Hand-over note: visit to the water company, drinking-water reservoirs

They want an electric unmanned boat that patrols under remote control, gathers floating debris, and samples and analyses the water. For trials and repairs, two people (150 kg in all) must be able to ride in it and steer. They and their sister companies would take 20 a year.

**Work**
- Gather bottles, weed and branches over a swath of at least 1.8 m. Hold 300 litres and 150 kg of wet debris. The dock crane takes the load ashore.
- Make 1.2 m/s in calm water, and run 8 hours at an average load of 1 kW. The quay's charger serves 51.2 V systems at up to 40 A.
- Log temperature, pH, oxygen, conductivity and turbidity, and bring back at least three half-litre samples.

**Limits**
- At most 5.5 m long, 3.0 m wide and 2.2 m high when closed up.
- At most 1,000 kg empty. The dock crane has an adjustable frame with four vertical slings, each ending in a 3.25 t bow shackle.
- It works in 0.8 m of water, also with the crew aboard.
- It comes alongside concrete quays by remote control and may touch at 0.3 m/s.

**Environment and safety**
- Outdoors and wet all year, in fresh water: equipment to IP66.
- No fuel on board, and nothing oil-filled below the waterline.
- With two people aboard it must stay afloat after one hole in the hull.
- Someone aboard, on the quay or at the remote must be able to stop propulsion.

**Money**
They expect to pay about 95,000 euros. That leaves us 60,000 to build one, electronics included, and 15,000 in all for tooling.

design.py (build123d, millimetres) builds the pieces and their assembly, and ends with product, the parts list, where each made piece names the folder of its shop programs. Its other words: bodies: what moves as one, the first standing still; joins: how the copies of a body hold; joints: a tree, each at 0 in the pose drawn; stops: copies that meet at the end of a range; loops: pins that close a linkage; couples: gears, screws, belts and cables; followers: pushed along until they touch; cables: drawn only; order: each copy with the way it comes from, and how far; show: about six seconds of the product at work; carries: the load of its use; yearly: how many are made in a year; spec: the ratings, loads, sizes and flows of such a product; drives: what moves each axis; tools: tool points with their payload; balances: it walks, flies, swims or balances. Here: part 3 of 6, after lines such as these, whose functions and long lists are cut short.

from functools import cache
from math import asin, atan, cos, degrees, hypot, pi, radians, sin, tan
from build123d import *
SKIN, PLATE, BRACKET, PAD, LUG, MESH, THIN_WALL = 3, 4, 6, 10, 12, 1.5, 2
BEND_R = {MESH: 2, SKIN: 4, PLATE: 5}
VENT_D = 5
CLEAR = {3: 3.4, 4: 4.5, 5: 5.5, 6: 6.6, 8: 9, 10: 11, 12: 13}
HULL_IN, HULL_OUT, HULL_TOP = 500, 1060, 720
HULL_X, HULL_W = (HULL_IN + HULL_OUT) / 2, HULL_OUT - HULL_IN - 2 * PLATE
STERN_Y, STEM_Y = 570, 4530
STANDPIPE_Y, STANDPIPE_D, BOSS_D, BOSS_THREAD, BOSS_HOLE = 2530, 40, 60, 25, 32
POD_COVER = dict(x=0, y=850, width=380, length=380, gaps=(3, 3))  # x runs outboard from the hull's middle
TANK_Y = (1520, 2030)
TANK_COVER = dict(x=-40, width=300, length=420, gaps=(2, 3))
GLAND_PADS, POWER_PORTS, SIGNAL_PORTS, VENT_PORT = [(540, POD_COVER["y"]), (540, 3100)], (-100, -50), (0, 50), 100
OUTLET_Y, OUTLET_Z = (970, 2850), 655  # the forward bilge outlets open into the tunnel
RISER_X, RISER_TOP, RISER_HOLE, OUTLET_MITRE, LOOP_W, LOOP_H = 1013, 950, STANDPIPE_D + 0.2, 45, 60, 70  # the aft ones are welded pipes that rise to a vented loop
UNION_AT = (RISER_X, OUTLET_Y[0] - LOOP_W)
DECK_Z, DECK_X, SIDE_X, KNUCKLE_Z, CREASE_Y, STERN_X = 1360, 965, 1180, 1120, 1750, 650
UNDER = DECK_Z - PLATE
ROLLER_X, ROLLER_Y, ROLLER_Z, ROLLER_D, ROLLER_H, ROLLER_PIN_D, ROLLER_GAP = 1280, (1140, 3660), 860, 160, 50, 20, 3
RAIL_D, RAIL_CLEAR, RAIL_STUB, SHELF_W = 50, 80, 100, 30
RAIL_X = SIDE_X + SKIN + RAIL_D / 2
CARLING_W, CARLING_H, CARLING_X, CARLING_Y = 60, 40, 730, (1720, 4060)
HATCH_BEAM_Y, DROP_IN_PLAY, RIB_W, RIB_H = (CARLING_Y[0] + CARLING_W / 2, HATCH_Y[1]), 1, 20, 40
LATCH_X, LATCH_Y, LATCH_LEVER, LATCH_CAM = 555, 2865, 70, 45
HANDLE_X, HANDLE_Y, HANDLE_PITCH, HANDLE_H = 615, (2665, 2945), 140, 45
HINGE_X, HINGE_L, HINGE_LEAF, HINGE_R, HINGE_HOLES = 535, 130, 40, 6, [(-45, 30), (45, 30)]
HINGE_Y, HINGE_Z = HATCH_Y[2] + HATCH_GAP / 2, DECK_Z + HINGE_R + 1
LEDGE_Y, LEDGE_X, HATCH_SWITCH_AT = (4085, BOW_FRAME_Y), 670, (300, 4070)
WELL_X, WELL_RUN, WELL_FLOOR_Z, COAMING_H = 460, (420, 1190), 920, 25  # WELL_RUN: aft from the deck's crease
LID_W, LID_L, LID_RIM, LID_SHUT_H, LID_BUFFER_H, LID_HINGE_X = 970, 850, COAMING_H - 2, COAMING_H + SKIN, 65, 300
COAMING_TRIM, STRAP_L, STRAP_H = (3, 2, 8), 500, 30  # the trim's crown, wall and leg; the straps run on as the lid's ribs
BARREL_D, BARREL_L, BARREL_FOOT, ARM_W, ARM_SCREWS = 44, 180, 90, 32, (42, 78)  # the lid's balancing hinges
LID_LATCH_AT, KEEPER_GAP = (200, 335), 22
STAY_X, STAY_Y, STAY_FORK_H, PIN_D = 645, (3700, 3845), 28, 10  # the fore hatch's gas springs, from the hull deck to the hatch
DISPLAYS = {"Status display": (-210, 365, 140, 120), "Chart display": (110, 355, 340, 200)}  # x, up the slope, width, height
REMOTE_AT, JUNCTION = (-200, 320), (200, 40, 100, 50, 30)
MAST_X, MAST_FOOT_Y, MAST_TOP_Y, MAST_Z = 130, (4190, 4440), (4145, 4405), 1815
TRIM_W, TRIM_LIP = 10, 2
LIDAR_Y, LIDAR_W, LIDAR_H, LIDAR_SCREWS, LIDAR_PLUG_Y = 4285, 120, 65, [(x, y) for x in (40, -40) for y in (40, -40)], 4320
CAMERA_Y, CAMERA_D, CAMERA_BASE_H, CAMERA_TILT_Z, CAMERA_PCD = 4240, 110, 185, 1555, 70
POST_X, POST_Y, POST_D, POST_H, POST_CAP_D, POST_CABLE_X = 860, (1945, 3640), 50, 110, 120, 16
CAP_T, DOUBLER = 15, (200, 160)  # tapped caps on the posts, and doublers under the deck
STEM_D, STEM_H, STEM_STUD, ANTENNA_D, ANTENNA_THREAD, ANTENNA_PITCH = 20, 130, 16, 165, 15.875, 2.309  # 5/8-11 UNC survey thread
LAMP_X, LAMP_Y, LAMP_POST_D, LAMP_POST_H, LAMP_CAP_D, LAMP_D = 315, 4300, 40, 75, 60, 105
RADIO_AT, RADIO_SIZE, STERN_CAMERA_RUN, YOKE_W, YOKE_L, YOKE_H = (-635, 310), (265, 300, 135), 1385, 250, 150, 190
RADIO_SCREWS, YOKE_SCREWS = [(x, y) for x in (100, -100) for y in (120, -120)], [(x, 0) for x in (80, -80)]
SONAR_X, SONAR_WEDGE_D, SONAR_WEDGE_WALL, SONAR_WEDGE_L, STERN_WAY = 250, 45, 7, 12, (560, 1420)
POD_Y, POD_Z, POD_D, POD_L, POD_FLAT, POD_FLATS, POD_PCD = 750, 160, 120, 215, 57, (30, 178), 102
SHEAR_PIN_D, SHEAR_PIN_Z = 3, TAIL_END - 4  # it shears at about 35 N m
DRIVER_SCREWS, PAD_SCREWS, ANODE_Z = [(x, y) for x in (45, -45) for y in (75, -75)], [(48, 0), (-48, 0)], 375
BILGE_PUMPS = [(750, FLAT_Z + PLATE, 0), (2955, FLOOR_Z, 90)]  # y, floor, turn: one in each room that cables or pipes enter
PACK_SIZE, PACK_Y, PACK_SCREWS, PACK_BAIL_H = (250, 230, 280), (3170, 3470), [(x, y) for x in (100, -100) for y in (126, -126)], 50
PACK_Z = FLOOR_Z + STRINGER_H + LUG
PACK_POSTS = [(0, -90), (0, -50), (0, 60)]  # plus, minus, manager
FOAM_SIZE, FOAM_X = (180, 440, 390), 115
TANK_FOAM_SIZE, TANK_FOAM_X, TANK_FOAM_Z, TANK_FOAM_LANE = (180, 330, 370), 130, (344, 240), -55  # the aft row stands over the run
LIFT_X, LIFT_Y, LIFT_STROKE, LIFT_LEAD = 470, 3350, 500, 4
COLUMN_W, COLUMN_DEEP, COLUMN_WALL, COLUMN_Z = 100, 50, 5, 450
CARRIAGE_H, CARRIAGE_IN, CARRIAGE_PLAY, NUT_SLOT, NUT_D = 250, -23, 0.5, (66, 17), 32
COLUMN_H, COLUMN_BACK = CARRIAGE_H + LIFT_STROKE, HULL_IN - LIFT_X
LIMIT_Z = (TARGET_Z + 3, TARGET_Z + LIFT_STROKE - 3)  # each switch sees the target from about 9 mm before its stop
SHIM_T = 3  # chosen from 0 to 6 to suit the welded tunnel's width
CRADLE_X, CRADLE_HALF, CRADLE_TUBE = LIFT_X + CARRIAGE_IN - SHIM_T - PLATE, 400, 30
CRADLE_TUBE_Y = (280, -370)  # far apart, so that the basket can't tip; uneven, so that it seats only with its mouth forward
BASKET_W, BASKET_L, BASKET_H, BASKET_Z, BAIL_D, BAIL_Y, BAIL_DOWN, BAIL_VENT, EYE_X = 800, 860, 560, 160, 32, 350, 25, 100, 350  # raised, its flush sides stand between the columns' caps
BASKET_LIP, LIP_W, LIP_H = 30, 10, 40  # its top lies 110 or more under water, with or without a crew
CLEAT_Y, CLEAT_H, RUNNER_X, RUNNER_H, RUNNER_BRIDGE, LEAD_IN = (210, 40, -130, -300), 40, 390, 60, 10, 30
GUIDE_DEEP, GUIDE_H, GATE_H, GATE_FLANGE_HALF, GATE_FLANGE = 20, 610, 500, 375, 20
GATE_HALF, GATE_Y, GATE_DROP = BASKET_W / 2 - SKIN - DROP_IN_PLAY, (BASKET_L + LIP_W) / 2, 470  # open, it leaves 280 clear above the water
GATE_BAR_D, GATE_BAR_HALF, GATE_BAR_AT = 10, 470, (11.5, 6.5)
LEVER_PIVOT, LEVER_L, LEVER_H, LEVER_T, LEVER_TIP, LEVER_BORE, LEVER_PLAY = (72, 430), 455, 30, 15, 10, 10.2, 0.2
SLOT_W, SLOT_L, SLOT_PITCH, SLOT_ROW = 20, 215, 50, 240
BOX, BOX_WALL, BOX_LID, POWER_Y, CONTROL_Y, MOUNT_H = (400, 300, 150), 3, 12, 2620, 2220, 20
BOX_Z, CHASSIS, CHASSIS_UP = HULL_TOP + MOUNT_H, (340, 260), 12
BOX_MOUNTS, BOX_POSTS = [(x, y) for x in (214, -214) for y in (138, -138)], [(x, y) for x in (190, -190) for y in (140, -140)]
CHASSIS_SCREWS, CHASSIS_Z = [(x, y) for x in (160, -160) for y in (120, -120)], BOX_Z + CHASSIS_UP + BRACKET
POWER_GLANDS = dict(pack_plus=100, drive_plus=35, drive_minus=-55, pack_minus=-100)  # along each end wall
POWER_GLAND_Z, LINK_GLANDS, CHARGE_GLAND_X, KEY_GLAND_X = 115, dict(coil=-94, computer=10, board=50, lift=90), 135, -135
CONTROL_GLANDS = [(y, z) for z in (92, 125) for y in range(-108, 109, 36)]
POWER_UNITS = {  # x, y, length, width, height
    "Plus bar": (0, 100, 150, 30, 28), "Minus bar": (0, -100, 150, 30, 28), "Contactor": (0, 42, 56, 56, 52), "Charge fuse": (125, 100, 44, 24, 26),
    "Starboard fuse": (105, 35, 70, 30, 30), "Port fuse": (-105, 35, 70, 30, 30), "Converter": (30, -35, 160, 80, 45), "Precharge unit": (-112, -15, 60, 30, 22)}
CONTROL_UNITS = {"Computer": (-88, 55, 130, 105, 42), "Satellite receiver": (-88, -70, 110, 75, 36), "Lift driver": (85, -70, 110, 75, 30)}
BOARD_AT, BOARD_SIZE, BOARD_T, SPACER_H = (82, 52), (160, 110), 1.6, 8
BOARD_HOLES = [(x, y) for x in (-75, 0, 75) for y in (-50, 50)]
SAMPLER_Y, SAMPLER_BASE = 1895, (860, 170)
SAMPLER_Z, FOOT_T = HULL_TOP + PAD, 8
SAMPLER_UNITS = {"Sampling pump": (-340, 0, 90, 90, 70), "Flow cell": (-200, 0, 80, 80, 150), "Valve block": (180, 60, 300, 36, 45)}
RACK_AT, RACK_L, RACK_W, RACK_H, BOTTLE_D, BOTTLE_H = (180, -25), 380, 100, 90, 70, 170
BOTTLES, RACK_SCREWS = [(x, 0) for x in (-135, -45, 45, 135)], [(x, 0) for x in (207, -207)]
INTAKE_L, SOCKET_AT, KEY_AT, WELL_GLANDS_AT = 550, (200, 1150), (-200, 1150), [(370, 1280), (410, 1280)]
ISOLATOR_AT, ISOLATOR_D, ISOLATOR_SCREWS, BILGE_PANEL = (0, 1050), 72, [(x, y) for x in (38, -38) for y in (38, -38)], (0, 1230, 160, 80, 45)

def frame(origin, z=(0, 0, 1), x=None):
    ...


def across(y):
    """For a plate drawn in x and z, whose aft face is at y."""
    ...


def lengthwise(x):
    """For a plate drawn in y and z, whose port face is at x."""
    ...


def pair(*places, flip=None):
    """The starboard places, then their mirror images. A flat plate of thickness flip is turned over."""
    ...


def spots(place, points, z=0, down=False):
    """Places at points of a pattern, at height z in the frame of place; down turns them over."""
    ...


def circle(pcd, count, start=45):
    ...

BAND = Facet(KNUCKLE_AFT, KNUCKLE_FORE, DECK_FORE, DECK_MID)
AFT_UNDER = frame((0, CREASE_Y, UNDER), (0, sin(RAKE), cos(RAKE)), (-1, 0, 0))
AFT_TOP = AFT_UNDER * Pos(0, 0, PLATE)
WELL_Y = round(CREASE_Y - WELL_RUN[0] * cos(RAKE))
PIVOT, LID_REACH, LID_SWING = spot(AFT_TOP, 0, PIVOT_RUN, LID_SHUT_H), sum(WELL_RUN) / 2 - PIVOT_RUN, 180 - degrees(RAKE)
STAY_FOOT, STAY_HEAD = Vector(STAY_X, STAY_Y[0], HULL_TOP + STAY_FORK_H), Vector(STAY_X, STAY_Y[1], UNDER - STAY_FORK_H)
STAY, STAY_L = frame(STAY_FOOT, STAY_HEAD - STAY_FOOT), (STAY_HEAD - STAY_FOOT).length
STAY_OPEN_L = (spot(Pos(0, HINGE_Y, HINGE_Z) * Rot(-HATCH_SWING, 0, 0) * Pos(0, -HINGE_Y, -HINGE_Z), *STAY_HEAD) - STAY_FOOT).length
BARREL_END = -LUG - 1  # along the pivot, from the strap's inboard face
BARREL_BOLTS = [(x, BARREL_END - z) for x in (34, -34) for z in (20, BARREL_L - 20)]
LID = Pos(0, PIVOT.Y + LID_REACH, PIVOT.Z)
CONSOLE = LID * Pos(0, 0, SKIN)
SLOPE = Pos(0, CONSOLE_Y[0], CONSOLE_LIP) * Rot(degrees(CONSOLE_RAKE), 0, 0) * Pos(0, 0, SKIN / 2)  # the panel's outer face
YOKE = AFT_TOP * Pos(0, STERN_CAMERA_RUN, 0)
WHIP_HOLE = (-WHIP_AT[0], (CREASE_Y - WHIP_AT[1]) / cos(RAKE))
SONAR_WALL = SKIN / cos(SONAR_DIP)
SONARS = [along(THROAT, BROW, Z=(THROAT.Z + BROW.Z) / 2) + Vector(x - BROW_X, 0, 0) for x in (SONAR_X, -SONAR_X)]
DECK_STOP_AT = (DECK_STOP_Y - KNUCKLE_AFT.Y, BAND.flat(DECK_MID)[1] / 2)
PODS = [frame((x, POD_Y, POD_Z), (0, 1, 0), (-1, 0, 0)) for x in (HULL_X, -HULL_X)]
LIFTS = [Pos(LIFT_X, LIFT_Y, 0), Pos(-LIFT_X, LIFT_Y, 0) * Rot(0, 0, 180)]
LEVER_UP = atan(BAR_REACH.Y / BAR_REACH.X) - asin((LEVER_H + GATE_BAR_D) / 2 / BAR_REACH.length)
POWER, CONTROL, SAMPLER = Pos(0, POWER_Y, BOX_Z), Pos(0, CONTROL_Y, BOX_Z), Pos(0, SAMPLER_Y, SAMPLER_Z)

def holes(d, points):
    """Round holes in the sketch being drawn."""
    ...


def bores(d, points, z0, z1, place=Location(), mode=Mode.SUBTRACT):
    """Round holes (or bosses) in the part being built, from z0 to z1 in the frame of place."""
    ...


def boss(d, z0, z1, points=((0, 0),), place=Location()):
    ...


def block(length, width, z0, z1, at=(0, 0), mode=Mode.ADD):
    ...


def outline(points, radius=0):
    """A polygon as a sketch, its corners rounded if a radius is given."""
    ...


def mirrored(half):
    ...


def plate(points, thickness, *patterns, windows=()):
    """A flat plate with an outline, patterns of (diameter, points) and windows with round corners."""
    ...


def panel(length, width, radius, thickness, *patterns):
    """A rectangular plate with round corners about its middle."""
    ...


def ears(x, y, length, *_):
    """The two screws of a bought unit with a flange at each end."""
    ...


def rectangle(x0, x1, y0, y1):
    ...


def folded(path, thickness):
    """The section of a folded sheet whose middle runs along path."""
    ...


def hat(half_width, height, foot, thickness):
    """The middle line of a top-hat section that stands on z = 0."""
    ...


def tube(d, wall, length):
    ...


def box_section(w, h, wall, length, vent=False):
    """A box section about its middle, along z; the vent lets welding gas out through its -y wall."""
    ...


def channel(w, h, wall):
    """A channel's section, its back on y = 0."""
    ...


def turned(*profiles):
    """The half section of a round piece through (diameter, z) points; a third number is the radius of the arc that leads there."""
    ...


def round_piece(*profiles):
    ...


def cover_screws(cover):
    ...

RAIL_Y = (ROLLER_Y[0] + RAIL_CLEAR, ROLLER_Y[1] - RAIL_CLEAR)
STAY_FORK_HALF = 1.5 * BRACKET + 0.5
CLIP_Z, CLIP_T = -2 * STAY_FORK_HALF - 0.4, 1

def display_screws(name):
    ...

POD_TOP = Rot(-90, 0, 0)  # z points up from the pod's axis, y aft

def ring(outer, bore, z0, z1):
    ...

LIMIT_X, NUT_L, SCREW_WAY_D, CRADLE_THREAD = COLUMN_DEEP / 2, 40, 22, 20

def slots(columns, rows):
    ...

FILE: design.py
def make_basket_shell():
    x, columns = (BASKET_W - MESH) / 2, BASKET_L // SLOT_PITCH - 1
    with BuildPart() as part:
        extrude(Plane.XZ * folded(mirrored([(x - 20, BASKET_H - MESH / 2), (x, BASKET_H - MESH / 2), (x, MESH / 2)]), MESH), BASKET_L / 2, both=True)
        with BuildSketch():
            slots(BASKET_W // SLOT_PITCH - 1, BASKET_L // SLOT_ROW)
        extrude(amount=MESH, mode=Mode.SUBTRACT)
        with BuildSketch(Plane((0, 0, BASKET_H / 2), x_dir=(0, 1, 0), z_dir=(1, 0, 0))):
            slots(columns, 2)
        extrude(amount=BASKET_W, both=True, mode=Mode.SUBTRACT)
    return part.part


def make_basket_back():
    with BuildPart() as part:
        with BuildSketch():
            RectangleRounded(BASKET_W, BASKET_H, BEND_R[MESH] + MESH)
            with GridLocations(SLOT_PITCH, SLOT_ROW, BASKET_W // SLOT_PITCH - 1, 2):
                SlotOverall(SLOT_L, SLOT_W, rotation=90, mode=Mode.SUBTRACT)
        extrude(amount=MESH)
    return part.part


def make_basket_lip():
    """It stiffens the floor's front edge, and the gate shuts on it."""
    return box_section(LIP_W, LIP_H, MESH, BASKET_W)


def make_gate_guide():
    with BuildPart() as part:
        extrude(channel(LIP_W, GUIDE_DEEP, SKIN), GUIDE_H)
    return part.part


def make_basket_gate():
    """The levers hold it up while the basket gathers; shut, it stands on the lip and goes with the basket."""
    edge = BEND_R[MESH] + MESH
    with BuildPart() as part:
        extrude(Plane.YZ * folded([(GATE_FLANGE, MESH / 2), (0, MESH / 2), (0, GATE_H - MESH / 2), (GATE_FLANGE, GATE_H - MESH / 2)], MESH), GATE_HALF, both=True)
        for s in (1, -1):  # only the web runs in the guides
            for z in (0, GATE_H - edge):
                block(GATE_HALF - GATE_FLANGE_HALF, 2 * GATE_FLANGE, z, z + edge, at=(s * (GATE_HALF + GATE_FLANGE_HALF) / 2, 0), mode=Mode.SUBTRACT)
        with BuildSketch(Plane.XZ.shift_origin((0, 0, GATE_H / 2))):
            slots(BASKET_W // SLOT_PITCH - 1, 2)
        extrude(amount=MESH, both=True, mode=Mode.SUBTRACT)
    return part.part


def make_gate_bar():
    """It lies on the gate's lower flange, and its ends on the levers."""
    return tube(GATE_BAR_D, MESH, 2 * GATE_BAR_HALF)


def make_basket_bail():
    with BuildPart() as part:
        add(tube(BAIL_D, SKIN, BASKET_W - 2 * MESH))
        bores(VENT_D, [(0, BAIL_VENT)], 0, BAIL_D, Rot(90, 0, 0))
    return part.part


def make_basket_eye():
    """Four of them take the slings of the dock's crane, which lifts the basket out."""
    with BuildPart() as part:
        with BuildSketch():
            Rectangle(56, 45, align=(Align.CENTER, Align.MIN))
            with Locations((0, 45)):
                Circle(28)
            holes(24, [(0, 45)])
            holes(BAIL_D, [(0, 0)])
        extrude(amount=PLATE)
    return part.part


def make_basket_cleat():
    """Four of them carry the floor between the runners; nothing stands out from the basket's sides to catch under the lift's heads."""
    return plate(mirrored([(RUNNER_X - SKIN / 2, -CLEAT_H), (RUNNER_X - SKIN / 2, 0)]), SKIN)


def make_basket_runner():
    """Its ramped notches drop over the cradle's tubes and hold the basket fore and aft."""
    x = CRADLE_TUBE / 2 + DROP_IN_PLAY
    with BuildPart() as part:
        with BuildSketch():
            add(outline(rectangle(-BASKET_L / 2, BASKET_L / 2, -RUNNER_H, 0)))
            with Locations(*[(y, 0) for y in CRADLE_TUBE_Y]):
                add(outline(mirrored([(x + LEAD_IN, -RUNNER_H), (x, LEAD_IN - RUNNER_H), (x, -RUNNER_BRIDGE)])), mode=Mode.SUBTRACT)
        extrude(amount=SKIN)
    return part.part


# ---------------------------------------------------------------- electrics and sampler
def unit_screws(units):
    return [p for size in units.values() for p in ears(*size)]


BOARD_SCREWS = [(x + BOARD_AT[0], y + BOARD_AT[1]) for x, y in BOARD_HOLES]
RACK_HOLES = [(x + RACK_AT[0], y + RACK_AT[1]) for x, y in RACK_SCREWS]


def make_power_chassis():
    return panel(*CHASSIS, 8, BRACKET, (CLEAR[5], CHASSIS_SCREWS), (4, unit_screws(POWER_UNITS)))


def make_control_chassis():
    return panel(*CHASSIS, 8, BRACKET, (CLEAR[5], CHASSIS_SCREWS), (4, unit_screws(CONTROL_UNITS)), (3, BOARD_SCREWS))


def make_controller_board():
    return panel(*BOARD_SIZE, 3, BOARD_T, (3.2, BOARD_HOLES))


def make_sampler_base():
    return panel(*SAMPLER_BASE, 10, PAD, (4, unit_screws(SAMPLER_UNITS) + RACK_HOLES))


def make_bottle_rack():
    with BuildPart() as part:
        extrude(Plane.XZ * folded(hat(RACK_L / 2, RACK_H, 28, SKIN), SKIN), RACK_W / 2, both=True)
        bores(BOTTLE_D + 1, BOTTLES, RACK_H - SKIN, RACK_H)
        bores(CLEAR[4], RACK_SCREWS, 0, SKIN)
    return part.part


def rounded_block(length, width, z0, z1, radius, mode=Mode.ADD):
    with BuildSketch(Plane.XY.offset(z0)) as shape:
        RectangleRounded(length, width, radius)
    extrude(shape.sketch, z1 - z0, mode=mode)


def end_glands(points):
    return [frame((s * BOX[0] / 2, y, z), (s, 0, 0)) for s in (1, -1) for y, z in points]


def side_glands(s, xs):
    return [frame((x, s * BOX[1] / 2, POWER_GLAND_Z), (0, s, 0)) for x in xs]


POWER_M20 = end_glands([(y, POWER_GLAND_Z) for y in POWER_GLANDS.values()]) + side_glands(-1, [CHARGE_GLAND_X])
POWER_M16, CONTROL_M16 = side_glands(-1, [*LINK_GLANDS.values(), KEY_GLAND_X]), end_glands(CONTROL_GLANDS) + side_glands(1, LINK_GLANDS.values())


def enclosure(*ports):
    """A die-cast box whose supplier taps it for the glands."""
    length, width, height = BOX
    with BuildPart() as part:
        rounded_block(length, width, 0, height, 10)
        rounded_block(length - 2 * BOX_WALL, width - 2 * BOX_WALL, BOX_WALL, height, 7, Mode.SUBTRACT)
        boss(18, 0, height, BOX_POSTS)
        bores(6, BOX_POSTS, height - 16, height)
        boss(14, 0, CHASSIS_UP, CHASSIS_SCREWS)
        bores(5, CHASSIS_SCREWS, BOX_WALL, CHASSIS_UP)
        for x, y in BOX_MOUNTS:
            block(34, 22, 0, PLATE, at=(x * 0.985, y))
        bores(CLEAR[6], BOX_MOUNTS, 0, PLATE)
        for d, places in ports:
            with Locations(*[p * Pos(0, 0, -4) for p in places]):
                Cylinder(d / 2 + 4, 8)
                Cylinder(d / 2, 8, mode=Mode.SUBTRACT)
    return part.part


def make_power_box():
    return enclosure((20, POWER_M20), (16, POWER_M16))


def make_control_box():
    return enclosure((16, CONTROL_M16))


def make_box_lid():
    with BuildPart() as part:
        rounded_block(*BOX[:2], 0, BOX_LID, 10)
        chamfer(part.edges().group_by(Axis.Z)[-1], 2)
        rounded_block(BOX[0] - 40, BOX[1] - 40, 0, BOX_LID - BOX_WALL, 7, Mode.SUBTRACT)
        bores(CLEAR[6], BOX_POSTS, 0, BOX_LID)
    return part.part


def make_box_mount():
    with BuildPart() as part:
        boss(24, 0, MOUNT_H)
        boss(6, -14, 0)
        bores(6, [(0, 0)], MOUNT_H - 10, MOUNT_H)
    return part.part


STUD_H = 10


def cased(length, width, height, fins=0, studs=(), stud_d=8, drum=False):
    """A bought unit on a foot with two screw holes, with cooling fins, terminal studs or plugs on top."""
    with BuildPart() as part:
        rounded_block(length + 24, min(width, 24), 0, PLATE, 4)
        if drum:
            boss(length, 0, height)
        else:
            rounded_block(length, width, 0, height, 4)
        for k in range(fins):
            block(length, 3, height - 6, height, at=(0, (k - (fins - 1) / 2) * 7 + width / 5), mode=Mode.SUBTRACT)
        if studs:
            boss(stud_d, height, height + STUD_H, studs)
        bores(CLEAR[4], ears(0, 0, length), 0, PLATE)
    return part.part


BAR_STUDS, FUSE_STUDS, CONTACTOR_STUDS = [(x, 0) for x in (55, 18, -18, -55)], [(20, 0), (-20, 0)], [(14, 0), (-14, 0), (0, -18)]
CONVERTER_PLUGS, PRECHARGE_STUDS = [(x, -22) for x in (-54, -38, -20, 20, 60, -70)], [(x, 0) for x in (21, 7, -7, -21)]
CHARGE_STUDS = [(14, 0), (-14, 0)]
COMPUTER_PLUGS, RECEIVER_PLUGS, LIFT_PLUGS = [(x, -35) for x in range(-56, 57, 16)], [(-35, 15), (-35, -15), (35, 0)], [(x, -22) for x in range(-48, 49, 12)]
JUNCTION_PLUGS = [(x, 0) for x in (-42, -28, -14, 0, 14, 28, 42)]
VALVE_PORTS, PUMP_PORTS = [(x, 0) for x, _ in BOTTLES] + [(-110, 0), (110, 0), (0, 0)], [(-32, -32), (32, -32), (-32, 32)]
CELL_PORTS = [(-31, 0), (31, 0)]
BILGE_PLUGS, ISOLATOR_STUDS, ISOLATOR_DEEP = [(x, 0) for x in range(-60, 61, 20)], [(x, y) for x in (18, -18) for y in (18, -18)], 50


def make_bus_bar():
    return cased(*POWER_UNITS["Plus bar"][2:], studs=BAR_STUDS)


def make_contactor():
    return cased(*POWER_UNITS["Contactor"][2:], studs=CONTACTOR_STUDS, drum=True)


def make_drive_fuse():
    return cased(*POWER_UNITS["Port fuse"][2:], studs=FUSE_STUDS)


def make_charge_fuse():
    return cased(*POWER_UNITS["Charge fuse"][2:], studs=CHARGE_STUDS, stud_d=5)


def make_converter():
    return cased(*POWER_UNITS["Converter"][2:], fins=6, studs=CONVERTER_PLUGS, stud_d=12)


def make_precharge_unit():
    return cased(*POWER_UNITS["Precharge unit"][2:], studs=PRECHARGE_STUDS, stud_d=6)


def make_computer():
    return cased(*CONTROL_UNITS["Computer"][2:], fins=8, studs=COMPUTER_PLUGS, stud_d=13)


def make_satellite_receiver():
    return cased(*CONTROL_UNITS["Satellite receiver"][2:], studs=RECEIVER_PLUGS, stud_d=12)


def make_lift_driver():
    return cased(*CONTROL_UNITS["Lift driver"][2:], fins=5, studs=LIFT_PLUGS, stud_d=10)


def make_console_junction():
    return cased(*JUNCTION[2:], studs=JUNCTION_PLUGS, stud_d=10)


def make_bilge_panel():
    return cased(*BILGE_PANEL[2:], studs=BILGE_PLUGS, stud_d=12)


def make_battery_isolator():
    with BuildPart() as part:
        rounded_block(95, 95, 0, PLATE, 8)
        boss(ISOLATOR_D, -ISOLATOR_DEEP, 20)
        block(16, 64, 20, 45)  # its knob
        boss(12, -ISOLATOR_DEEP - STUD_H, -ISOLATOR_DEEP, ISOLATOR_STUDS)
        bores(CLEAR[4], ISOLATOR_SCREWS, 0, PLATE)
    return part.part


def make_valve_block():
    return cased(*SAMPLER_UNITS["Valve block"][2:], studs=VALVE_PORTS)


PUMP_H, CELL_H, SONDE_H = SAMPLER_UNITS["Sampling pump"][4], SAMPLER_UNITS["Flow cell"][4], 120


def make_sampling_pump():
    with BuildPart() as part:
        add(cased(*SAMPLER_UNITS["Sampling pump"][2:], studs=PUMP_PORTS))
        bores(66, [(0, 0)], PUMP_H - 20, PUMP_H)
        bores(10.1, [(0, 0)], PUMP_H - 45, PUMP_H)
    return part.part


def make_pump_rotor():
    with BuildPart() as part:
        boss(10, PUMP_H - 45, PUMP_H)
        boss(56, PUMP_H - 4, PUMP_H - 1)
        boss(16, PUMP_H - 19, PUMP_H - 1, circle(44, 3))
    return part.part


def make_flow_cell():
    with BuildPart() as part:
        add(cased(*SAMPLER_UNITS["Flow cell"][2:], studs=CELL_PORTS, drum=True))
        bores(68, [(0, 0)], 10, CELL_H - 15)
        bores(42, [(0, 0)], 10, CELL_H)
    return part.part


def make_sonde():
    with BuildPart() as part:
        revolve(turned([(0, -90), (41, -90), (41, -15), (42, -15), (42, 0), (48, 0), (48, SONDE_H - 20), (14, SONDE_H - 10), (14, SONDE_H), (0, SONDE_H)]), Axis.Z)
        boss(10, -125, -90, circle(26, 5))  # five probes
    return part.part


def make_sample_bottle():
    return round_piece([(0, 0), (BOTTLE_D, 0), (BOTTLE_D, BOTTLE_H - 40), (40, BOTTLE_H - 20), (40, BOTTLE_H), (6, BOTTLE_H), (6, BOTTLE_H - 22), (BOTTLE_D - 3, BOTTLE_H - 42), (BOTTLE_D - 3, 2), (0, 2)])


HOSE_TAIL = [(BOSS_THREAD, -PAD), (BOSS_THREAD, 0), (36, 0), (36, 8), (9, 8), (9, 30), (6, 30)]


def make_sample_intake():
    """A dip tube with a strainer at its foot, which the standpipe shields."""
    foot = -INTAKE_L
    with BuildPart() as part:
        revolve(turned([(0, foot), (20, foot), (20, foot + 70), (16, foot + 75), (16, -PAD)], HOSE_TAIL, [(6, foot + 4), (0, foot + 4)]), Axis.Z)
        bores(3, [(0, foot + z) for z in range(10, 65, 10)], -20, 20, lengthwise(0))
    return part.part


def make_sample_drain():
    return round_piece(HOSE_TAIL, [(6, -PAD)])


def make_battery_pack():
    width, length, height = PACK_SIZE
    with BuildPart() as part:
        rounded_block(width, length, 0, height, 10)
        rounded_block(width - 30, length + 44, 0, PLATE, 6)
        bores(CLEAR[8], PACK_SCREWS, 0, PLATE)
        boss(22, height, height + 2 * STUD_H, PACK_POSTS)
        block(width - 40, 20, height, height + PACK_BAIL_H)  # its carrying handle
        block(width - 70, 20, height, height + PACK_BAIL_H - 15, mode=Mode.SUBTRACT)
    return part.part


DRIVER_H, DRIVER_STUDS = 50, dict(plus=(-30, 70), minus=(30, 70), bus=(0, 45), u=(-30, 10), v=(0, 10), w=(30, 10), hall=(-15, -25), thermistor=(15, -25))

def make_motor_driver():
    with BuildPart() as part:
        rounded_block(110, 180, -DRIVER_H, 0, 8)
        boss(14, -DRIVER_H - STUD_H, -DRIVER_H, DRIVER_STUDS.values())
        bores(5, DRIVER_SCREWS, -12, 0)
    return part.part


BILGE_H = 105


def make_bilge_pump():
    with BuildPart() as part:
        rounded_block(120, 30, 0, FOOT_T, 6)
        revolve(turned([(0, 0), (76, 0), (76, 30), (62, 34), (58, BILGE_H), (0, BILGE_H)]), Axis.Z)
        boss(19, 0, 70, [(0, 45)], Rot(90, 0, 0))
        bores(CLEAR[6], PAD_SCREWS, 0, FOOT_T)
    return part.part


OUTLET_L, CHECK_VALVE_L = 30, 85


def make_bilge_outlet():
    return round_piece([(15, -OUTLET_L), (22, -OUTLET_L), (22, 0), (36, 0), (32, 4), (15, 4)])


def make_check_valve():
    """It is screwed home against the outlet's end, and keeps waves from running back through the pump."""
    return round_piece([(15, -CHECK_VALVE_L), (19, -CHECK_VALVE_L), (19, -60), (34, -56), (34, -16), (22, -16), (22, -OUTLET_L), (15, -OUTLET_L)])


UNION_TAILS, LOOP_TAIL_Z, BILGE_BORE = (-50, 40), 15, 15


def make_hose_union():
    (low, high), flange = UNION_TAILS, HOSE_TAIL[:4]
    return round_piece([(BILGE_BORE, low), (19, low), (19, -PAD)], flange, [(19, 8), (19, high), (BILGE_BORE, high)])


def make_vented_loop():
    """Its crest stands 480 above the crewed waterline, and the valve on top breaks a siphon."""
    crest, tail = LOOP_H + LOOP_W / 2, [(0, -LOOP_W)]
    with BuildPart() as part:
        with BuildSketch(Plane.XY.offset(LOOP_H)) as section:
            Circle(11)
            holes(BILGE_BORE, [(0, 0)])
        revolve(section.sketch, Axis((0, -LOOP_W / 2, LOOP_H), (1, 0, 0)), 180)
        revolve(turned([(BILGE_BORE, -PAD)], HOSE_TAIL[:4], [(22, 8), (22, LOOP_H), (BILGE_BORE, LOOP_H)]), Axis.Z)
        boss(22, LOOP_TAIL_Z + 30, LOOP_H, tail)
        boss(19, LOOP_TAIL_Z, LOOP_TAIL_Z + 30, tail)
        bores(BILGE_BORE, tail, 0, LOOP_H)
        block(10, 16, crest + 8, crest + 22, at=(0, -LOOP_W / 2))
    return part.part


def make_anode():
    with BuildPart() as part:
        rounded_block(120, 30, 0, FOOT_T, 6)
        rounded_block(80, 46, 0, 25, 12)
        bores(CLEAR[6], PAD_SCREWS, 0, FOOT_T)
    return part.part


def foam(width, length, height):
    with BuildPart() as part:
        block(width, length, 0, height)
    return part.part


def make_foam_block():
    return foam(*FOAM_SIZE)


def make_tank_foam():
    return foam(*TANK_FOAM_SIZE)


# ---------------------------------------------------------------- bought fittings on deck
def make_handle():
    with BuildPart() as part:
        with BuildSketch(Plane.YZ) as shape:
            add(outline(mirrored([(HANDLE_PITCH / 2 + 14, 0), (HANDLE_PITCH / 2 + 10, HANDLE_H)])))
            fillet(shape.vertices().group_by(Axis.Y)[-1], 14)
            RectangleRounded(HANDLE_PITCH - 30, 2 * HANDLE_H - 24, 10, mode=Mode.SUBTRACT)
        extrude(amount=14, both=True)
        bores(8, [(0, e * HANDLE_PITCH / 2) for e in (1, -1)], 0, 20)
    return part.part


def hinge_leaf(side, knuckles):
    """About the pin, which runs along x; knuckles: from and to along it."""
    with BuildPart() as part:
        block(HINGE_L, HINGE_LEAF - HINGE_R - 1, -HINGE_R - 1, SKIN - HINGE_R - 1, at=(0, side * (HINGE_LEAF + HINGE_R + 1) / 2))
        for x0, x1 in knuckles:
            boss(2 * HINGE_R, x0, x1, place=lengthwise(0))
            block(x1 - x0, HINGE_R + 1, -HINGE_R - 1, SKIN - HINGE_R - 1, at=((x0 + x1) / 2, side * (HINGE_R + 3) / 2))
        bores(CLEAR[6], [(x, side * y) for x, y in HINGE_HOLES], -10, 0)
        bores(6 if side > 0 else 6.1, [(0, 0)], -HINGE_L / 2, HINGE_L / 2, lengthwise(0), Mode.ADD if side > 0 else Mode.SUBTRACT)
    return part.part


def make_hinge_fixed_leaf():
    return hinge_leaf(1, [(-HINGE_L / 2, -30), (30, HINGE_L / 2)])


def make_hinge_moving_leaf():
    return hinge_leaf(-1, [(-29.8, 29.8)])


def make_hatch_buffer():
    """Edge trim on the mast top, on which the open hatch leans."""
    with BuildPart() as part:
        block(2 * (MAST_X - PLATE) - 4, TRIM_W + 2, -PLATE - TRIM_LIP, TRIM_LIP, at=(0, 1 - TRIM_W / 2))
        block(2 * MAST_X, 4, -PLATE, 0, at=(0, 2), mode=Mode.SUBTRACT)
    return part.part


def make_coaming_trim():
    """The light edge of the coaming: the shut lid lies on it."""
    (crown, wall, leg), width, length = COAMING_TRIM, 2 * WELL_X, WELL_RUN[1] - WELL_RUN[0]
    with BuildPart() as part:
        for inside, outside, top, mode in ((-wall, SKIN + wall, crown, Mode.ADD), (0, SKIN, 0, Mode.SUBTRACT)):
            with BuildSketch(Plane.XY.offset(-leg)) as band:
                RectangleRounded(width + 2 * outside, length + 2 * outside, BEND_R[SKIN] + outside)
                RectangleRounded(width + 2 * inside, length + 2 * inside, BEND_R[SKIN] + inside, mode=Mode.SUBTRACT)
            extrude(band.sketch, leg + top, mode=mode)
    return part.part


def make_lid_hinge_barrel():
    """About the pivot, which is its z. It holds the springs and the friction pack."""
    far, foot = BARREL_END - BARREL_L, Rot(-90, 0, 0) * Pos(0, 0, -LID_SHUT_H)
    with BuildPart() as part:
        boss(BARREL_D, far, BARREL_END)
        chamfer(part.edges().filter_by(GeomType.CIRCLE), 2)
        block(BARREL_FOOT, BRACKET, far, BARREL_END, at=(0, BRACKET / 2 - LID_SHUT_H))
        block(BARREL_D / 2, LUG, far + 2, BARREL_END - 2, at=(0, BRACKET + LUG / 2 - LID_SHUT_H))
        bores(20.1, [(0, 0)], BARREL_END - 60, BARREL_END)
        bores(CLEAR[8], [(x, -z) for x, z in BARREL_BOLTS], 0, BRACKET, foot)
    return part.part


def make_lid_hinge_arm():
    with BuildPart() as part:
        with BuildSketch():
            SlotCenterPoint((0, ARM_SCREWS[1] / 2), (0, 0), ARM_W)
            holes(8, [(0, y) for y in ARM_SCREWS])
        extrude(amount=-LUG)
        boss(20, BARREL_END - 59.8, -LUG)
    return part.part


STAY_NECK, STAY_MOUTH, STAY_ROD_D, STAY_TUBE_D, LOCK_TUBE_D, LOCK_GAP = 30, 55, 10, 22, 28, 2  # gas springs of the 10/22 size


def stay_eye(z, way):
    """The flat end at height z, which points up (1) or down (-1)."""
    boss(20, -BRACKET / 2, BRACKET / 2, [(0, z)], lengthwise(0))
    block(BRACKET, 12, *sorted((z, z - way * STAY_NECK)))
    bores(PIN_D + 0.2, [(0, z)], -BRACKET, BRACKET, lengthwise(0))


def make_stay_tube():
    """It is uppermost in every position, so that the oil lies on the rod's seal."""
    with BuildPart() as part:
        boss(STAY_TUBE_D, STAY_MOUTH, STAY_L - STAY_NECK)
        bores(STAY_ROD_D + 0.2, [(0, 0)], 0, STAY_L - 80)
        stay_eye(STAY_L, 1)
    return part.part


def make_stay_rod():
    with BuildPart() as part:
        boss(STAY_ROD_D, STAY_NECK, STAY_L - 90)
        stay_eye(0, -1)
    return part.part


def make_locking_stay_rod():
    """With the hatch open, the cylinder has left the locking tube, which springs aside and stands under it until it is pressed back in line."""
    with BuildPart() as part:
        boss(LOCK_TUBE_D, STAY_NECK, STAY_MOUTH + STAY_OPEN_L - STAY_L - LOCK_GAP)
        bores(LOCK_TUBE_D - 3, [(0, 0)], STAY_NECK + 15, STAY_L)
        add(make_stay_rod())
    return part.part


LATCH_GRIP, LATCH_FLANGE, CAM_RAMP = PLATE + CARLING_H, 4, (4, 2)


def make_latch_body():
    return round_piece([(12.1, -30), (19, -30), (19, -16), (22, -16), (22, 0), (36, 0), (34, LATCH_FLANGE), (12.1, LATCH_FLANGE)])


def make_latch_lever():
    """Shut, those on the fore hatch reach over the split and hold the aft hatch down too."""
    with BuildPart() as part:
        with BuildSketch(Plane.XY.offset(LATCH_FLANGE)):
            SlotCenterPoint((0, (12 - LATCH_LEVER) / 2), (0, 0), 24)
        extrude(amount=14)
        chamfer(part.edges().group_by(Axis.Z)[-1], 3)
        boss(10, 0.3, LATCH_FLANGE, [(0, 6 - LATCH_LEVER)])  # its toe
        boss(12, -LATCH_GRIP, LATCH_FLANGE)
        block(8, 8, 0.2 - LATCH_GRIP - PLATE, -LATCH_GRIP)
        boss(8, -LATCH_GRIP - 16, -LATCH_GRIP)
    return part.part


def make_latch_cam():
    """Its ramped edge draws the hatch onto the seal; shut, it bears under the hatch beam or the keeper."""
    with BuildPart() as part:
        with BuildSketch(Plane.XY.offset(-LATCH_GRIP)):
            SlotCenterPoint((0, (10 - LATCH_CAM) / 2), (0, 0), 20)
        extrude(amount=-PLATE)
        top = part.faces().sort_by(Axis.Z)[-1]
        chamfer(top.edges(), *CAM_RAMP, reference=top)
        block(8.1, 8.1, -LATCH_GRIP - PLATE, -LATCH_GRIP, mode=Mode.SUBTRACT)
    return part.part


def make_lid_buffer():
    return round_piece([(0, -LID_BUFFER_H), (30, -LID_BUFFER_H), (45, 0), (8, 0), (8, 15), (0, 15)])


def make_lamp_base():
    return round_piece([(7, -CAP_T), (12, -CAP_T), (12, 0), (LAMP_D - 14, 0), (LAMP_D, 8), (LAMP_D, 42), (0, 42), (0, 0), (7, 0)])


def make_lamp_lens():
    return round_piece([(LAMP_D - 8, 42), (LAMP_D - 2, 42), (LAMP_D - 2, 85), (LAMP_D - 6, 87), (LAMP_D - 8, 150), (LAMP_D - 32, 162, 12), (0, 162), (0, 159), (LAMP_D - 34, 159), (LAMP_D - 14, 148)])


def make_antenna():
    return round_piece([(ANTENNA_THREAD, 0), (44, 0), (48, 18), (ANTENNA_D - 6, 32), (ANTENNA_D, 40), (ANTENNA_D - 50, 58, 45), (0, 62), (0, 22), (ANTENNA_THREAD, 22)])


def make_whip_antenna():
    return round_piece([(0, -CAP_T), (12, -CAP_T), (12, 0), (34, 0), (30, 22), (14, 30), (10, 230), (0, 232)])


def make_lidar():
    with BuildPart() as part:
        rounded_block(LIDAR_W, LIDAR_W, 0, LIDAR_H, 8)
        block(LIDAR_W - 24, 4, 14, LIDAR_H - 12, at=(0, LIDAR_W / 2), mode=Mode.SUBTRACT)  # window
        block(LIDAR_W - 40, 3, LIDAR_H - 30, LIDAR_H - 10, at=(0, -LIDAR_W / 2), mode=Mode.SUBTRACT)  # rear cover
        bores(4, LIDAR_SCREWS, 0, 10)
    return part.part


def make_lidar_shade():
    with BuildPart() as part:
        rounded_block(LIDAR_W + 12, LIDAR_W + 20, LIDAR_H, LIDAR_H + 7, 8)
    return part.part


CAMERA_TOP, CAMERA_NECK = MAST_Z - PLATE - CAMERA_TILT_Z, MAST_Z - PLATE - CAMERA_TILT_Z - CAMERA_BASE_H


def make_camera_base():
    """All three parts of the camera are drawn about the point where its axes meet."""
    with BuildPart() as part:
        revolve(turned([(30.1, CAMERA_NECK), (CAMERA_D - 10, CAMERA_NECK), (CAMERA_D, CAMERA_NECK + 8), (CAMERA_D - 4, CAMERA_TOP - 60), (CAMERA_D - 20, CAMERA_TOP), (0, CAMERA_TOP),
                        (0, CAMERA_NECK + 30), (30.1, CAMERA_NECK + 30)]), Axis.Z)
        bores(5, circle(CAMERA_PCD, 4), CAMERA_TOP - 14, CAMERA_TOP)
        revolve(turned(rectangle(CAMERA_D - 4, CAMERA_D + 2, CAMERA_NECK + 20, CAMERA_NECK + 22)), Axis.Z, mode=Mode.SUBTRACT)  # seam of its shell
        bores(16, [(0, 0)], CAMERA_D / 2 - 12, CAMERA_D, Pos(0, 0, CAMERA_TOP - 40) * Rot(0, 0, -30) * Rot(90, 0, 0))  # breather
    return part.part


def make_camera_fork():
    with BuildPart() as part:
        revolve(turned([(0, -45), (CAMERA_D - 30, -45), (CAMERA_D - 6, -25), (CAMERA_D - 6, CAMERA_NECK - 1), (30, CAMERA_NECK - 1), (30, CAMERA_NECK + 29.9), (0, CAMERA_NECK + 29.9)]), Axis.Z)
        block(62, CAMERA_D, -45, 54, mode=Mode.SUBTRACT)
        bores(12.1, [(0, 0)], -44, 44, lengthwise(0))
    return part.part


def make_camera_head():
    with BuildPart() as part:
        boss(100, -30.5, 30.5, place=lengthwise(0))
        boss(12, -43, 43, place=lengthwise(0))
        bores(34, [(0, 0)], 44, 60, POD_TOP)  # lens
    return part.part


def make_radio_box():
    width, length, height = RADIO_SIZE
    with BuildPart() as part:
        rounded_block(width, length, height - 35, height, 24)
        chamfer(part.edges().group_by(Axis.Z)[-1], 12)
        rounded_block(width - 12, length - 12, 0, height - 35, 18)
        rounded_block(width, length, height - 48, height - 38, 24)  # the rim under the lid's seam
        rounded_block(width, length, 8, 22, 24)  # its base flange
        for y in (length / 4, -length / 4):
            block(width + 4, 30, height - 75, height - 25, at=(0, y))  # the lid's clips
        bores(6, RADIO_SCREWS, 0, 16)
    return part.part


STERN_CAMERA_H = 130


def make_stern_camera():
    width = YOKE_W - 2 * PLATE
    with BuildPart() as part:
        rounded_block(width, 150, -STERN_CAMERA_H / 2, STERN_CAMERA_H / 2, 12)
        block(width, 190, STERN_CAMERA_H / 2, STERN_CAMERA_H / 2 + 6, at=(0, 15))  # sun hood
        bores(60, [(-55, 0), (55, 0)], 69, 80, POD_TOP)  # lens and floodlight
        for s in (1, -1):
            bores(8, [(0, 0)], s * width / 2, s * (width / 2 - 20), lengthwise(0))
    return part.part


def display(name):
    x, y, w, h = DISPLAYS[name]
    with BuildPart() as part:
        rounded_block(w, h, 0, 20, 6)
        rounded_block(w - 20, h - 20, 19, 20, 2, Mode.SUBTRACT)
        bores(4, [(a - x, b - y) for a, b in display_screws(name)], 0, 10)
    return part.part


def screen(name):
    with BuildPart() as part:
        rounded_block(DISPLAYS[name][2] - 20, DISPLAYS[name][3] - 20, 19, 20, 2)
    return part.part


def make_status_display():
    return display("Status display")


def make_status_screen():
    return screen("Status display")


def make_chart_display():
    return display("Chart display")


def make_chart_screen():
    return screen("Chart display")


CONTROL_DEEP = 40


def panel_unit(thread, *head):
    return round_piece([(0, -CONTROL_DEEP), (thread - 3, -CONTROL_DEEP), (thread - 3, -16), (thread, -16), (thread, 0), *head, (0, head[-1][1])])


def make_joystick():
    with BuildPart() as part:
        add(panel_unit(22, (46, 0), (46, 8), (20, 26), (14, 28), (14, 40), (38, 46), (38, 58), (24, 66)))
        rounded_block(70, 70, 0, 7, 10)  # its square flange
    return part.part


def make_stop_button():
    return panel_unit(22, (32, 0), (32, 10), (22, 10), (22, 20), (42, 20), (42, 28), (28, 34))


def make_mode_selector():
    with BuildPart() as part:
        add(panel_unit(22, (30, 0), (28, 10)))
        block(7, 26, 10, 26)
    return part.part


def make_main_switch():
    with BuildPart() as part:
        add(panel_unit(22, (30, 0), (28, 14)))
        block(4, 24, 14, 38)  # its key
    return part.part


def make_lanyard_switch():
    return panel_unit(22, (32, 0), (32, 8), (12, 8), (12, 14), (22, 14), (22, 20))


SONAR_THREAD, SONAR_DEEP = 40, 55


def make_sonar():
    return round_piece([(0, -SONAR_DEEP), (27, -SONAR_DEEP), (27, -SONAR_THREAD), (30, -SONAR_THREAD), (30, 0), (42, 0), (42, 10), (36, 14), (0, 14)])


def make_charging_socket():
    return panel_unit(30, (52, 0), (52, 5), (40, 5), (40, 20), (46, 20), (46, 38))


def make_limit_switch():
    return round_piece([(0, -COLUMN_WALL + 0.3), (12, -COLUMN_WALL + 0.3), (12, 30), (8, 32), (8, 40), (0, 40)])


def make_hand_remote():
    with BuildPart() as part:
        rounded_block(190, 130, 0, 48, 24)
        boss(9, 48, 75, [(-55, -10), (55, -10)])  # sticks
        boss(13, 40, 260, [(-75, 45)])  # aerial
        boss(12, 40, 120, [(10, 45)])
        with Locations(Pos(10, 75, 185) * Rot(62, 0, 0)):
            Box(84, 165, 12)  # its screen
    return part.part


# ---------------------------------------------------------------- standard parts
HEADS = {"ISO4762": {4: (7, 4, 3), 5: (8.5, 5, 4), 6: (10, 6, 5), 8: (13, 8, 6)}, "ISO7380": {6: (10.5, 3.3, 4)}, "ISO7045": {3: (5.6, 2.4, 2)}}  # across, high, key
NUTS = {4: (7, 3.2, 5), 6: (10, 5.2, 7), 8: (13, 6.8, 9.2), 10: (16, 8.4, 11.4), 12: (18, 10.8, 14.4)}  # across flats, hexagon, in all
BEARINGS = {6001: (12, 28, 8), 6004: (20, 42, 12), 6202: (15, 35, 11)}
WASHERS = {8: (8.4, 16, 1.6), 12: (13, 24, 2.5)}


def hexagon(flats, z0, z1, mode=Mode.ADD):
    with BuildSketch(Plane.XY.offset(z0)) as shape:
        RegularPolygon(flats / 2, 6, major_radius=False)
    extrude(shape.sketch, z1 - z0, mode=mode)


@cache
def make_screw(standard, d, length):
    with BuildPart() as part:
        boss(d, -length, 0)
        if standard == "ISO4017":
            hexagon(NUTS[d][0], 0, 0.64 * d)
        else:
            across_head, high, key = HEADS[standard][d]
            crown = [(across_head, high)] if standard == "ISO4762" else [(across_head, 0.3 * high), (0.55 * across_head, high)]
            revolve(turned([(0, 0), (across_head, 0), *crown, (0, high)]), Axis.Z)
            hexagon(key, 0.45 * high, high, Mode.SUBTRACT)
    return part.part


@cache
def make_lock_nut(d):
    flats, high, overall = NUTS[d]
    with BuildPart() as part:
        hexagon(flats, 0, high)
        boss(0.92 * flats, high, overall)
        bores(d, [(0, 0)], 0, overall)
    return part.part


@cache
def make_thin_nut(d, flats, high):
    with BuildPart() as part:
        hexagon(flats, 0, high)
        bores(d, [(0, 0)], 0, high)
    return part.part


def make_washer(d):
    return ring(WASHERS[d][1], WASHERS[d][0], 0, WASHERS[d][2])


def make_inner_ring(number):
    bore, outside, width = BEARINGS[number]
    return ring(bore + 0.32 * (outside - bore), bore, 0, width)


def make_outer_ring(number):
    bore, outside, width = BEARINGS[number]
    return round_piece([(outside, 0), (outside, width), (outside - 0.3 * (outside - bore), width), (outside - 0.3 * (outside - bore), width - 0.3),
                        (bore + 0.32 * (outside - bore) + 0.1, width - 0.3), (bore + 0.32 * (outside - bore) + 0.1, 0.3), (outside - 0.3 * (outside - bore), 0.3), (outside - 0.3 * (outside - bore), 0)])


def make_o_ring(bore, cord):
    with BuildPart() as part:
        Torus((bore + cord) / 2, cord / 2)
    return part.part


def make_shear_pin():
    return round_piece([(0, 0), (SHEAR_PIN_D - 0.6, 0), (SHEAR_PIN_D, 0.4), (SHEAR_PIN_D, 29.6), (SHEAR_PIN_D - 0.6, 30), (0, 30)])


def make_e_clip():
    with BuildPart() as part:
        add(ring(16, 8, 0, CLIP_T))
        block(6.6, 10, 0, CLIP_T, at=(0, 5), mode=Mode.SUBTRACT)
    return part.part


@cache
def make_gland(thread, *ways):
    """ways: the x, y and diameter of each hole of a sealing insert for several leads."""
    with BuildPart() as part:
        hexagon(thread + 3, 0, 3.5)
        hexagon(thread + 3, 5.5, 19)
        revolve(turned([(0, -8), (thread, -8), (thread, 0), (thread - 1, 5.5), (thread + 2, 19), (thread - 1, 25), (0, 25)]), Axis.Z)
        for x, y, d in ways or [(0, 0, thread - 7)]:
            bores(d, [(x, y)], -8, 25)
    return part.part


def make_grommet(hole, bore):
    return round_piece([(bore, -1.5), (hole, -1.5), (hole + 4, 0), (hole, 0), (hole, PLATE), (hole + 4, PLATE), (hole, PLATE + 1.5), (bore, PLATE + 1.5)])


def make_sleeve_grommet():
    return round_piece([(5, -CAP_T), (7.9, -CAP_T), (7.9, 0), (11, 0), (11, 2), (5, 2)])


def make_sealing_washer():
    return ring(9, 5.6, 0, 1)


def make_cable_saddle():
    with BuildPart() as part:
        block(58, 16, -26, 0)
        block(52, 16, -23, -2, mode=Mode.SUBTRACT)
    return part.part


def make_rail_plug():
    spigot = RAIL_D - 2 * SKIN - 0.2
    return round_piece([(0, 0), (spigot - 5, 0), (spigot - 5, -15), (spigot, -15), (spigot, 0), (RAIL_D, 0), (RAIL_D, 1), (RAIL_D - 8, 5, 4), (0, 5)])


def make_vent_plug():
    with BuildPart() as part:
        hexagon(19, 0, 8)
        boss(16, -8, 0)
    return part.part


def make_spacer():
    with BuildPart() as part:
        hexagon(5, 0, SPACER_H)
        boss(3, -5, 0)
        bores(3, [(0, 0)], 1.5, SPACER_H)
    return part.part


# ---------------------------------------------------------------- places
def up(z):
    return Pos(0, 0, z)


def in_pods(*places):
    return [pod * p for pod in PODS for p in places]


def in_lifts(*places):
    return [lift * p for lift in LIFTS for p in places]


def in_hulls(y, z, points=((0, 0),), down=False):
    return pair(*spots(Pos(HULL_X, y, 0), points, z, down))


def on_cover(cover, z, points=((0, 0),)):
    return in_hulls(cover["y"], z, [(cover["x"] + x, y) for x, y in points])


def on_tanks(z, points=((0, 0),)):
    return in_hulls(0, z, [(TANK_COVER["x"] + x, tank + y) for tank in TANK_Y for x, y in points])


def at_pumps(z, points=((0, 0),)):
    """The aft pump stands between the pod's girders with its nozzle aft, the other with its nozzle outboard."""
    return pair(*[p for y, floor, turn in BILGE_PUMPS for p in spots(Pos(HULL_X, y, floor) * Rot(0, 0, turn), points, z)])


def at_packs(z, points=((0, 0),)):
    return in_hulls(0, PACK_Z + z, [(x, pack + y) for pack in PACK_Y for x, y in points])


def athwart(y, z, over=0):
    """For a section that runs across the boat, its width fore and aft."""
    return frame((0, y, z), (1, 0, 0)) * Rot(0, 0, over)


def fore_and_aft(x, y, z):
    """For a section that runs aft from y, upright."""
    return frame((x, y, z), (0, -1, 0))


def stands(base, units, name):
    return base * Pos(*units[name][:2], 0)


FLIP, ORIGIN = Rot(180, 0, 0), Location()
COVER_Z = HULL_TOP + PAD
NOSE = up(POD_L) * FLIP
POWER_DECK, CONTROL_DECK = Pos(0, POWER_Y, CHASSIS_Z), Pos(0, CONTROL_Y, CHASSIS_Z)
PANEL = CONSOLE * SLOPE
CAMERA = Pos(0, CAMERA_Y, CAMERA_TILT_Z)
BASKET = Pos(0, LIFT_Y, BASKET_Z)
ROLLERS = pair(*[Pos(ROLLER_X, y, ROLLER_Z) for y in ROLLER_Y])
LAMPS = pair(Pos(LAMP_X, LAMP_Y, DECK_Z + LAMP_POST_H + CAP_T))
ANTENNA_POSTS = [Pos(-POST_X, y, DECK_Z + POST_H) for y in POST_Y]
HINGES = [Pos(x, HINGE_Y, HINGE_Z) for x in (HINGE_X, -HINGE_X)]
STAY_EYES = ((STAY_FOOT, 0), (STAY_HEAD, 180))
LEVER_AT = Vector(CRADLE_X, LIFT_Y + LEVER_PIVOT[0], LEVER_PIVOT[1])
CLEVIS_PINS = pair(*[frame(eye - (STAY_FORK_HALF, 0, 0), (-1, 0, 0), (0, -1, 0)) for eye, _ in STAY_EYES]) + pair(frame(LEVER_AT, (-1, 0, 0), (0, -1, 0)))
HATCH_LATCHES, LID_LATCH = pair(Pos(LATCH_X, LATCH_Y, DECK_Z)), LID * Pos(*LID_LATCH_AT, 0) * FLIP * Rot(0, 0, 90)
LATCHES = [*HATCH_LATCHES, LID_LATCH]
LID_HINGE = lengthwise(LID_HINGE_X - PAD / 2) * Pos(PIVOT.Y, PIVOT.Z)
WELL_TOP = AFT_TOP * Pos(0, sum(WELL_RUN) / 2, 0)
FORK_X = (STAY_FORK_HALF - BRACKET, -STAY_FORK_HALF)
ANODE_PADS = pair(fore_and_aft(HULL_X, STERN_Y - PLATE, ANODE_Z))
SONAR_WEDGES = [w for p in SONARS for w in (frame(p + (0, SONAR_WALL, 0), (0, 1, 0)), frame(p, (0, -1, 0)))]
SONAR_SEATS = [wedge * up(SONAR_WEDGE_L) for wedge in SONAR_WEDGES[::2]]
OUTLETS, ELBOW = pair(frame((HULL_IN, OUTLET_Y[1], OUTLET_Z), (-1, 0, 0))), Vector(RISER_X, OUTLET_Y[0], OUTLET_Z)
STUBS, UNIONS, VENTED_LOOPS = pair(frame(ELBOW, (1, 0, 0), (0, -1, 0))), pair(Pos(*UNION_AT, COVER_Z)), pair(Pos(RISER_X, OUTLET_Y[0], RISER_TOP + PAD))
SOCKET = fore_and_aft(SOCKET_AT[0], WELL_Y, SOCKET_AT[1])
KEY = fore_and_aft(KEY_AT[0], WELL_Y, KEY_AT[1])
WELL_FACE = fore_and_aft(0, WELL_Y, 0)
WELL_GLANDS, ISOLATOR, BILGE_BOX = spots(WELL_FACE, WELL_GLANDS_AT), WELL_FACE * Pos(*ISOLATOR_AT), WELL_FACE * Pos(*BILGE_PANEL[:2], -PLATE) * FLIP
DECK_STOPS, HATCH_SWITCH = pair(BAND.place * Pos(*DECK_STOP_AT, SKIN)), Pos(*HATCH_SWITCH_AT, UNDER - COLUMN_WALL) * FLIP
DRAIN, INTAKE = in_hulls(STANDPIPE_Y, COVER_Z)
LIMITS = in_lifts(*[frame((COLUMN_BACK - LIMIT_X, -COLUMN_W / 2, COLUMN_Z + z), (0, -1, 0)) for z in LIMIT_Z])
CRADLE_SHIM, CRADLE_SIDE = lengthwise(CARRIAGE_IN - SHIM_T), lengthwise(CRADLE_X) * Pos(LIFT_Y, 0)
GATE = BASKET * Pos(0, GATE_Y, BASKET_LIP + GATE_DROP)
GATE_LEVER = CRADLE_SIDE * Pos(*LEVER_PIVOT, PLATE + LEVER_PLAY) * Rot(0, 0, degrees(LEVER_UP))
RACK = SAMPLER * Pos(*RACK_AT, 0)
RAIL_PLUGS = pair(*[frame((RAIL_X, y, ROLLER_Z), (0, way, 0)) for y, way in
                    ((RAIL_Y[1], 1), (RAIL_Y[0], -1), (ROLLER_Y[0] - RAIL_CLEAR, 1), (ROLLER_Y[0] - RAIL_CLEAR - RAIL_STUB, -1))])
GROMMETS = [*pair(Pos(LAMP_X, LAMP_Y, UNDER)), *spots(across(STERN_Y - PLATE), mirrored([STERN_WAY])), AFT_UNDER * Pos(*WHIP_HOLE),
            Pos(0, LIDAR_PLUG_Y, MAST_Z - PLATE), YOKE * up(-PLATE)]
MOUNTS = spots(POWER, BOX_MOUNTS, -MOUNT_H) + spots(CONTROL, BOX_MOUNTS, -MOUNT_H)


def deck_glands(*ports):
    return pair(*[Pos(x, y + step, COVER_Z) for x, y in GLAND_PADS for step in ports])


def behind(places, depth):
    """For nuts on the far side of what is depth thick."""
    return [p * up(-depth) * FLIP for p in places]


SCREWS = {  # standard, thread, length, places
    "Pod cover screw": ("ISO4762", 6, 14, on_cover(POD_COVER, COVER_Z + BRACKET, cover_screws(POD_COVER))),
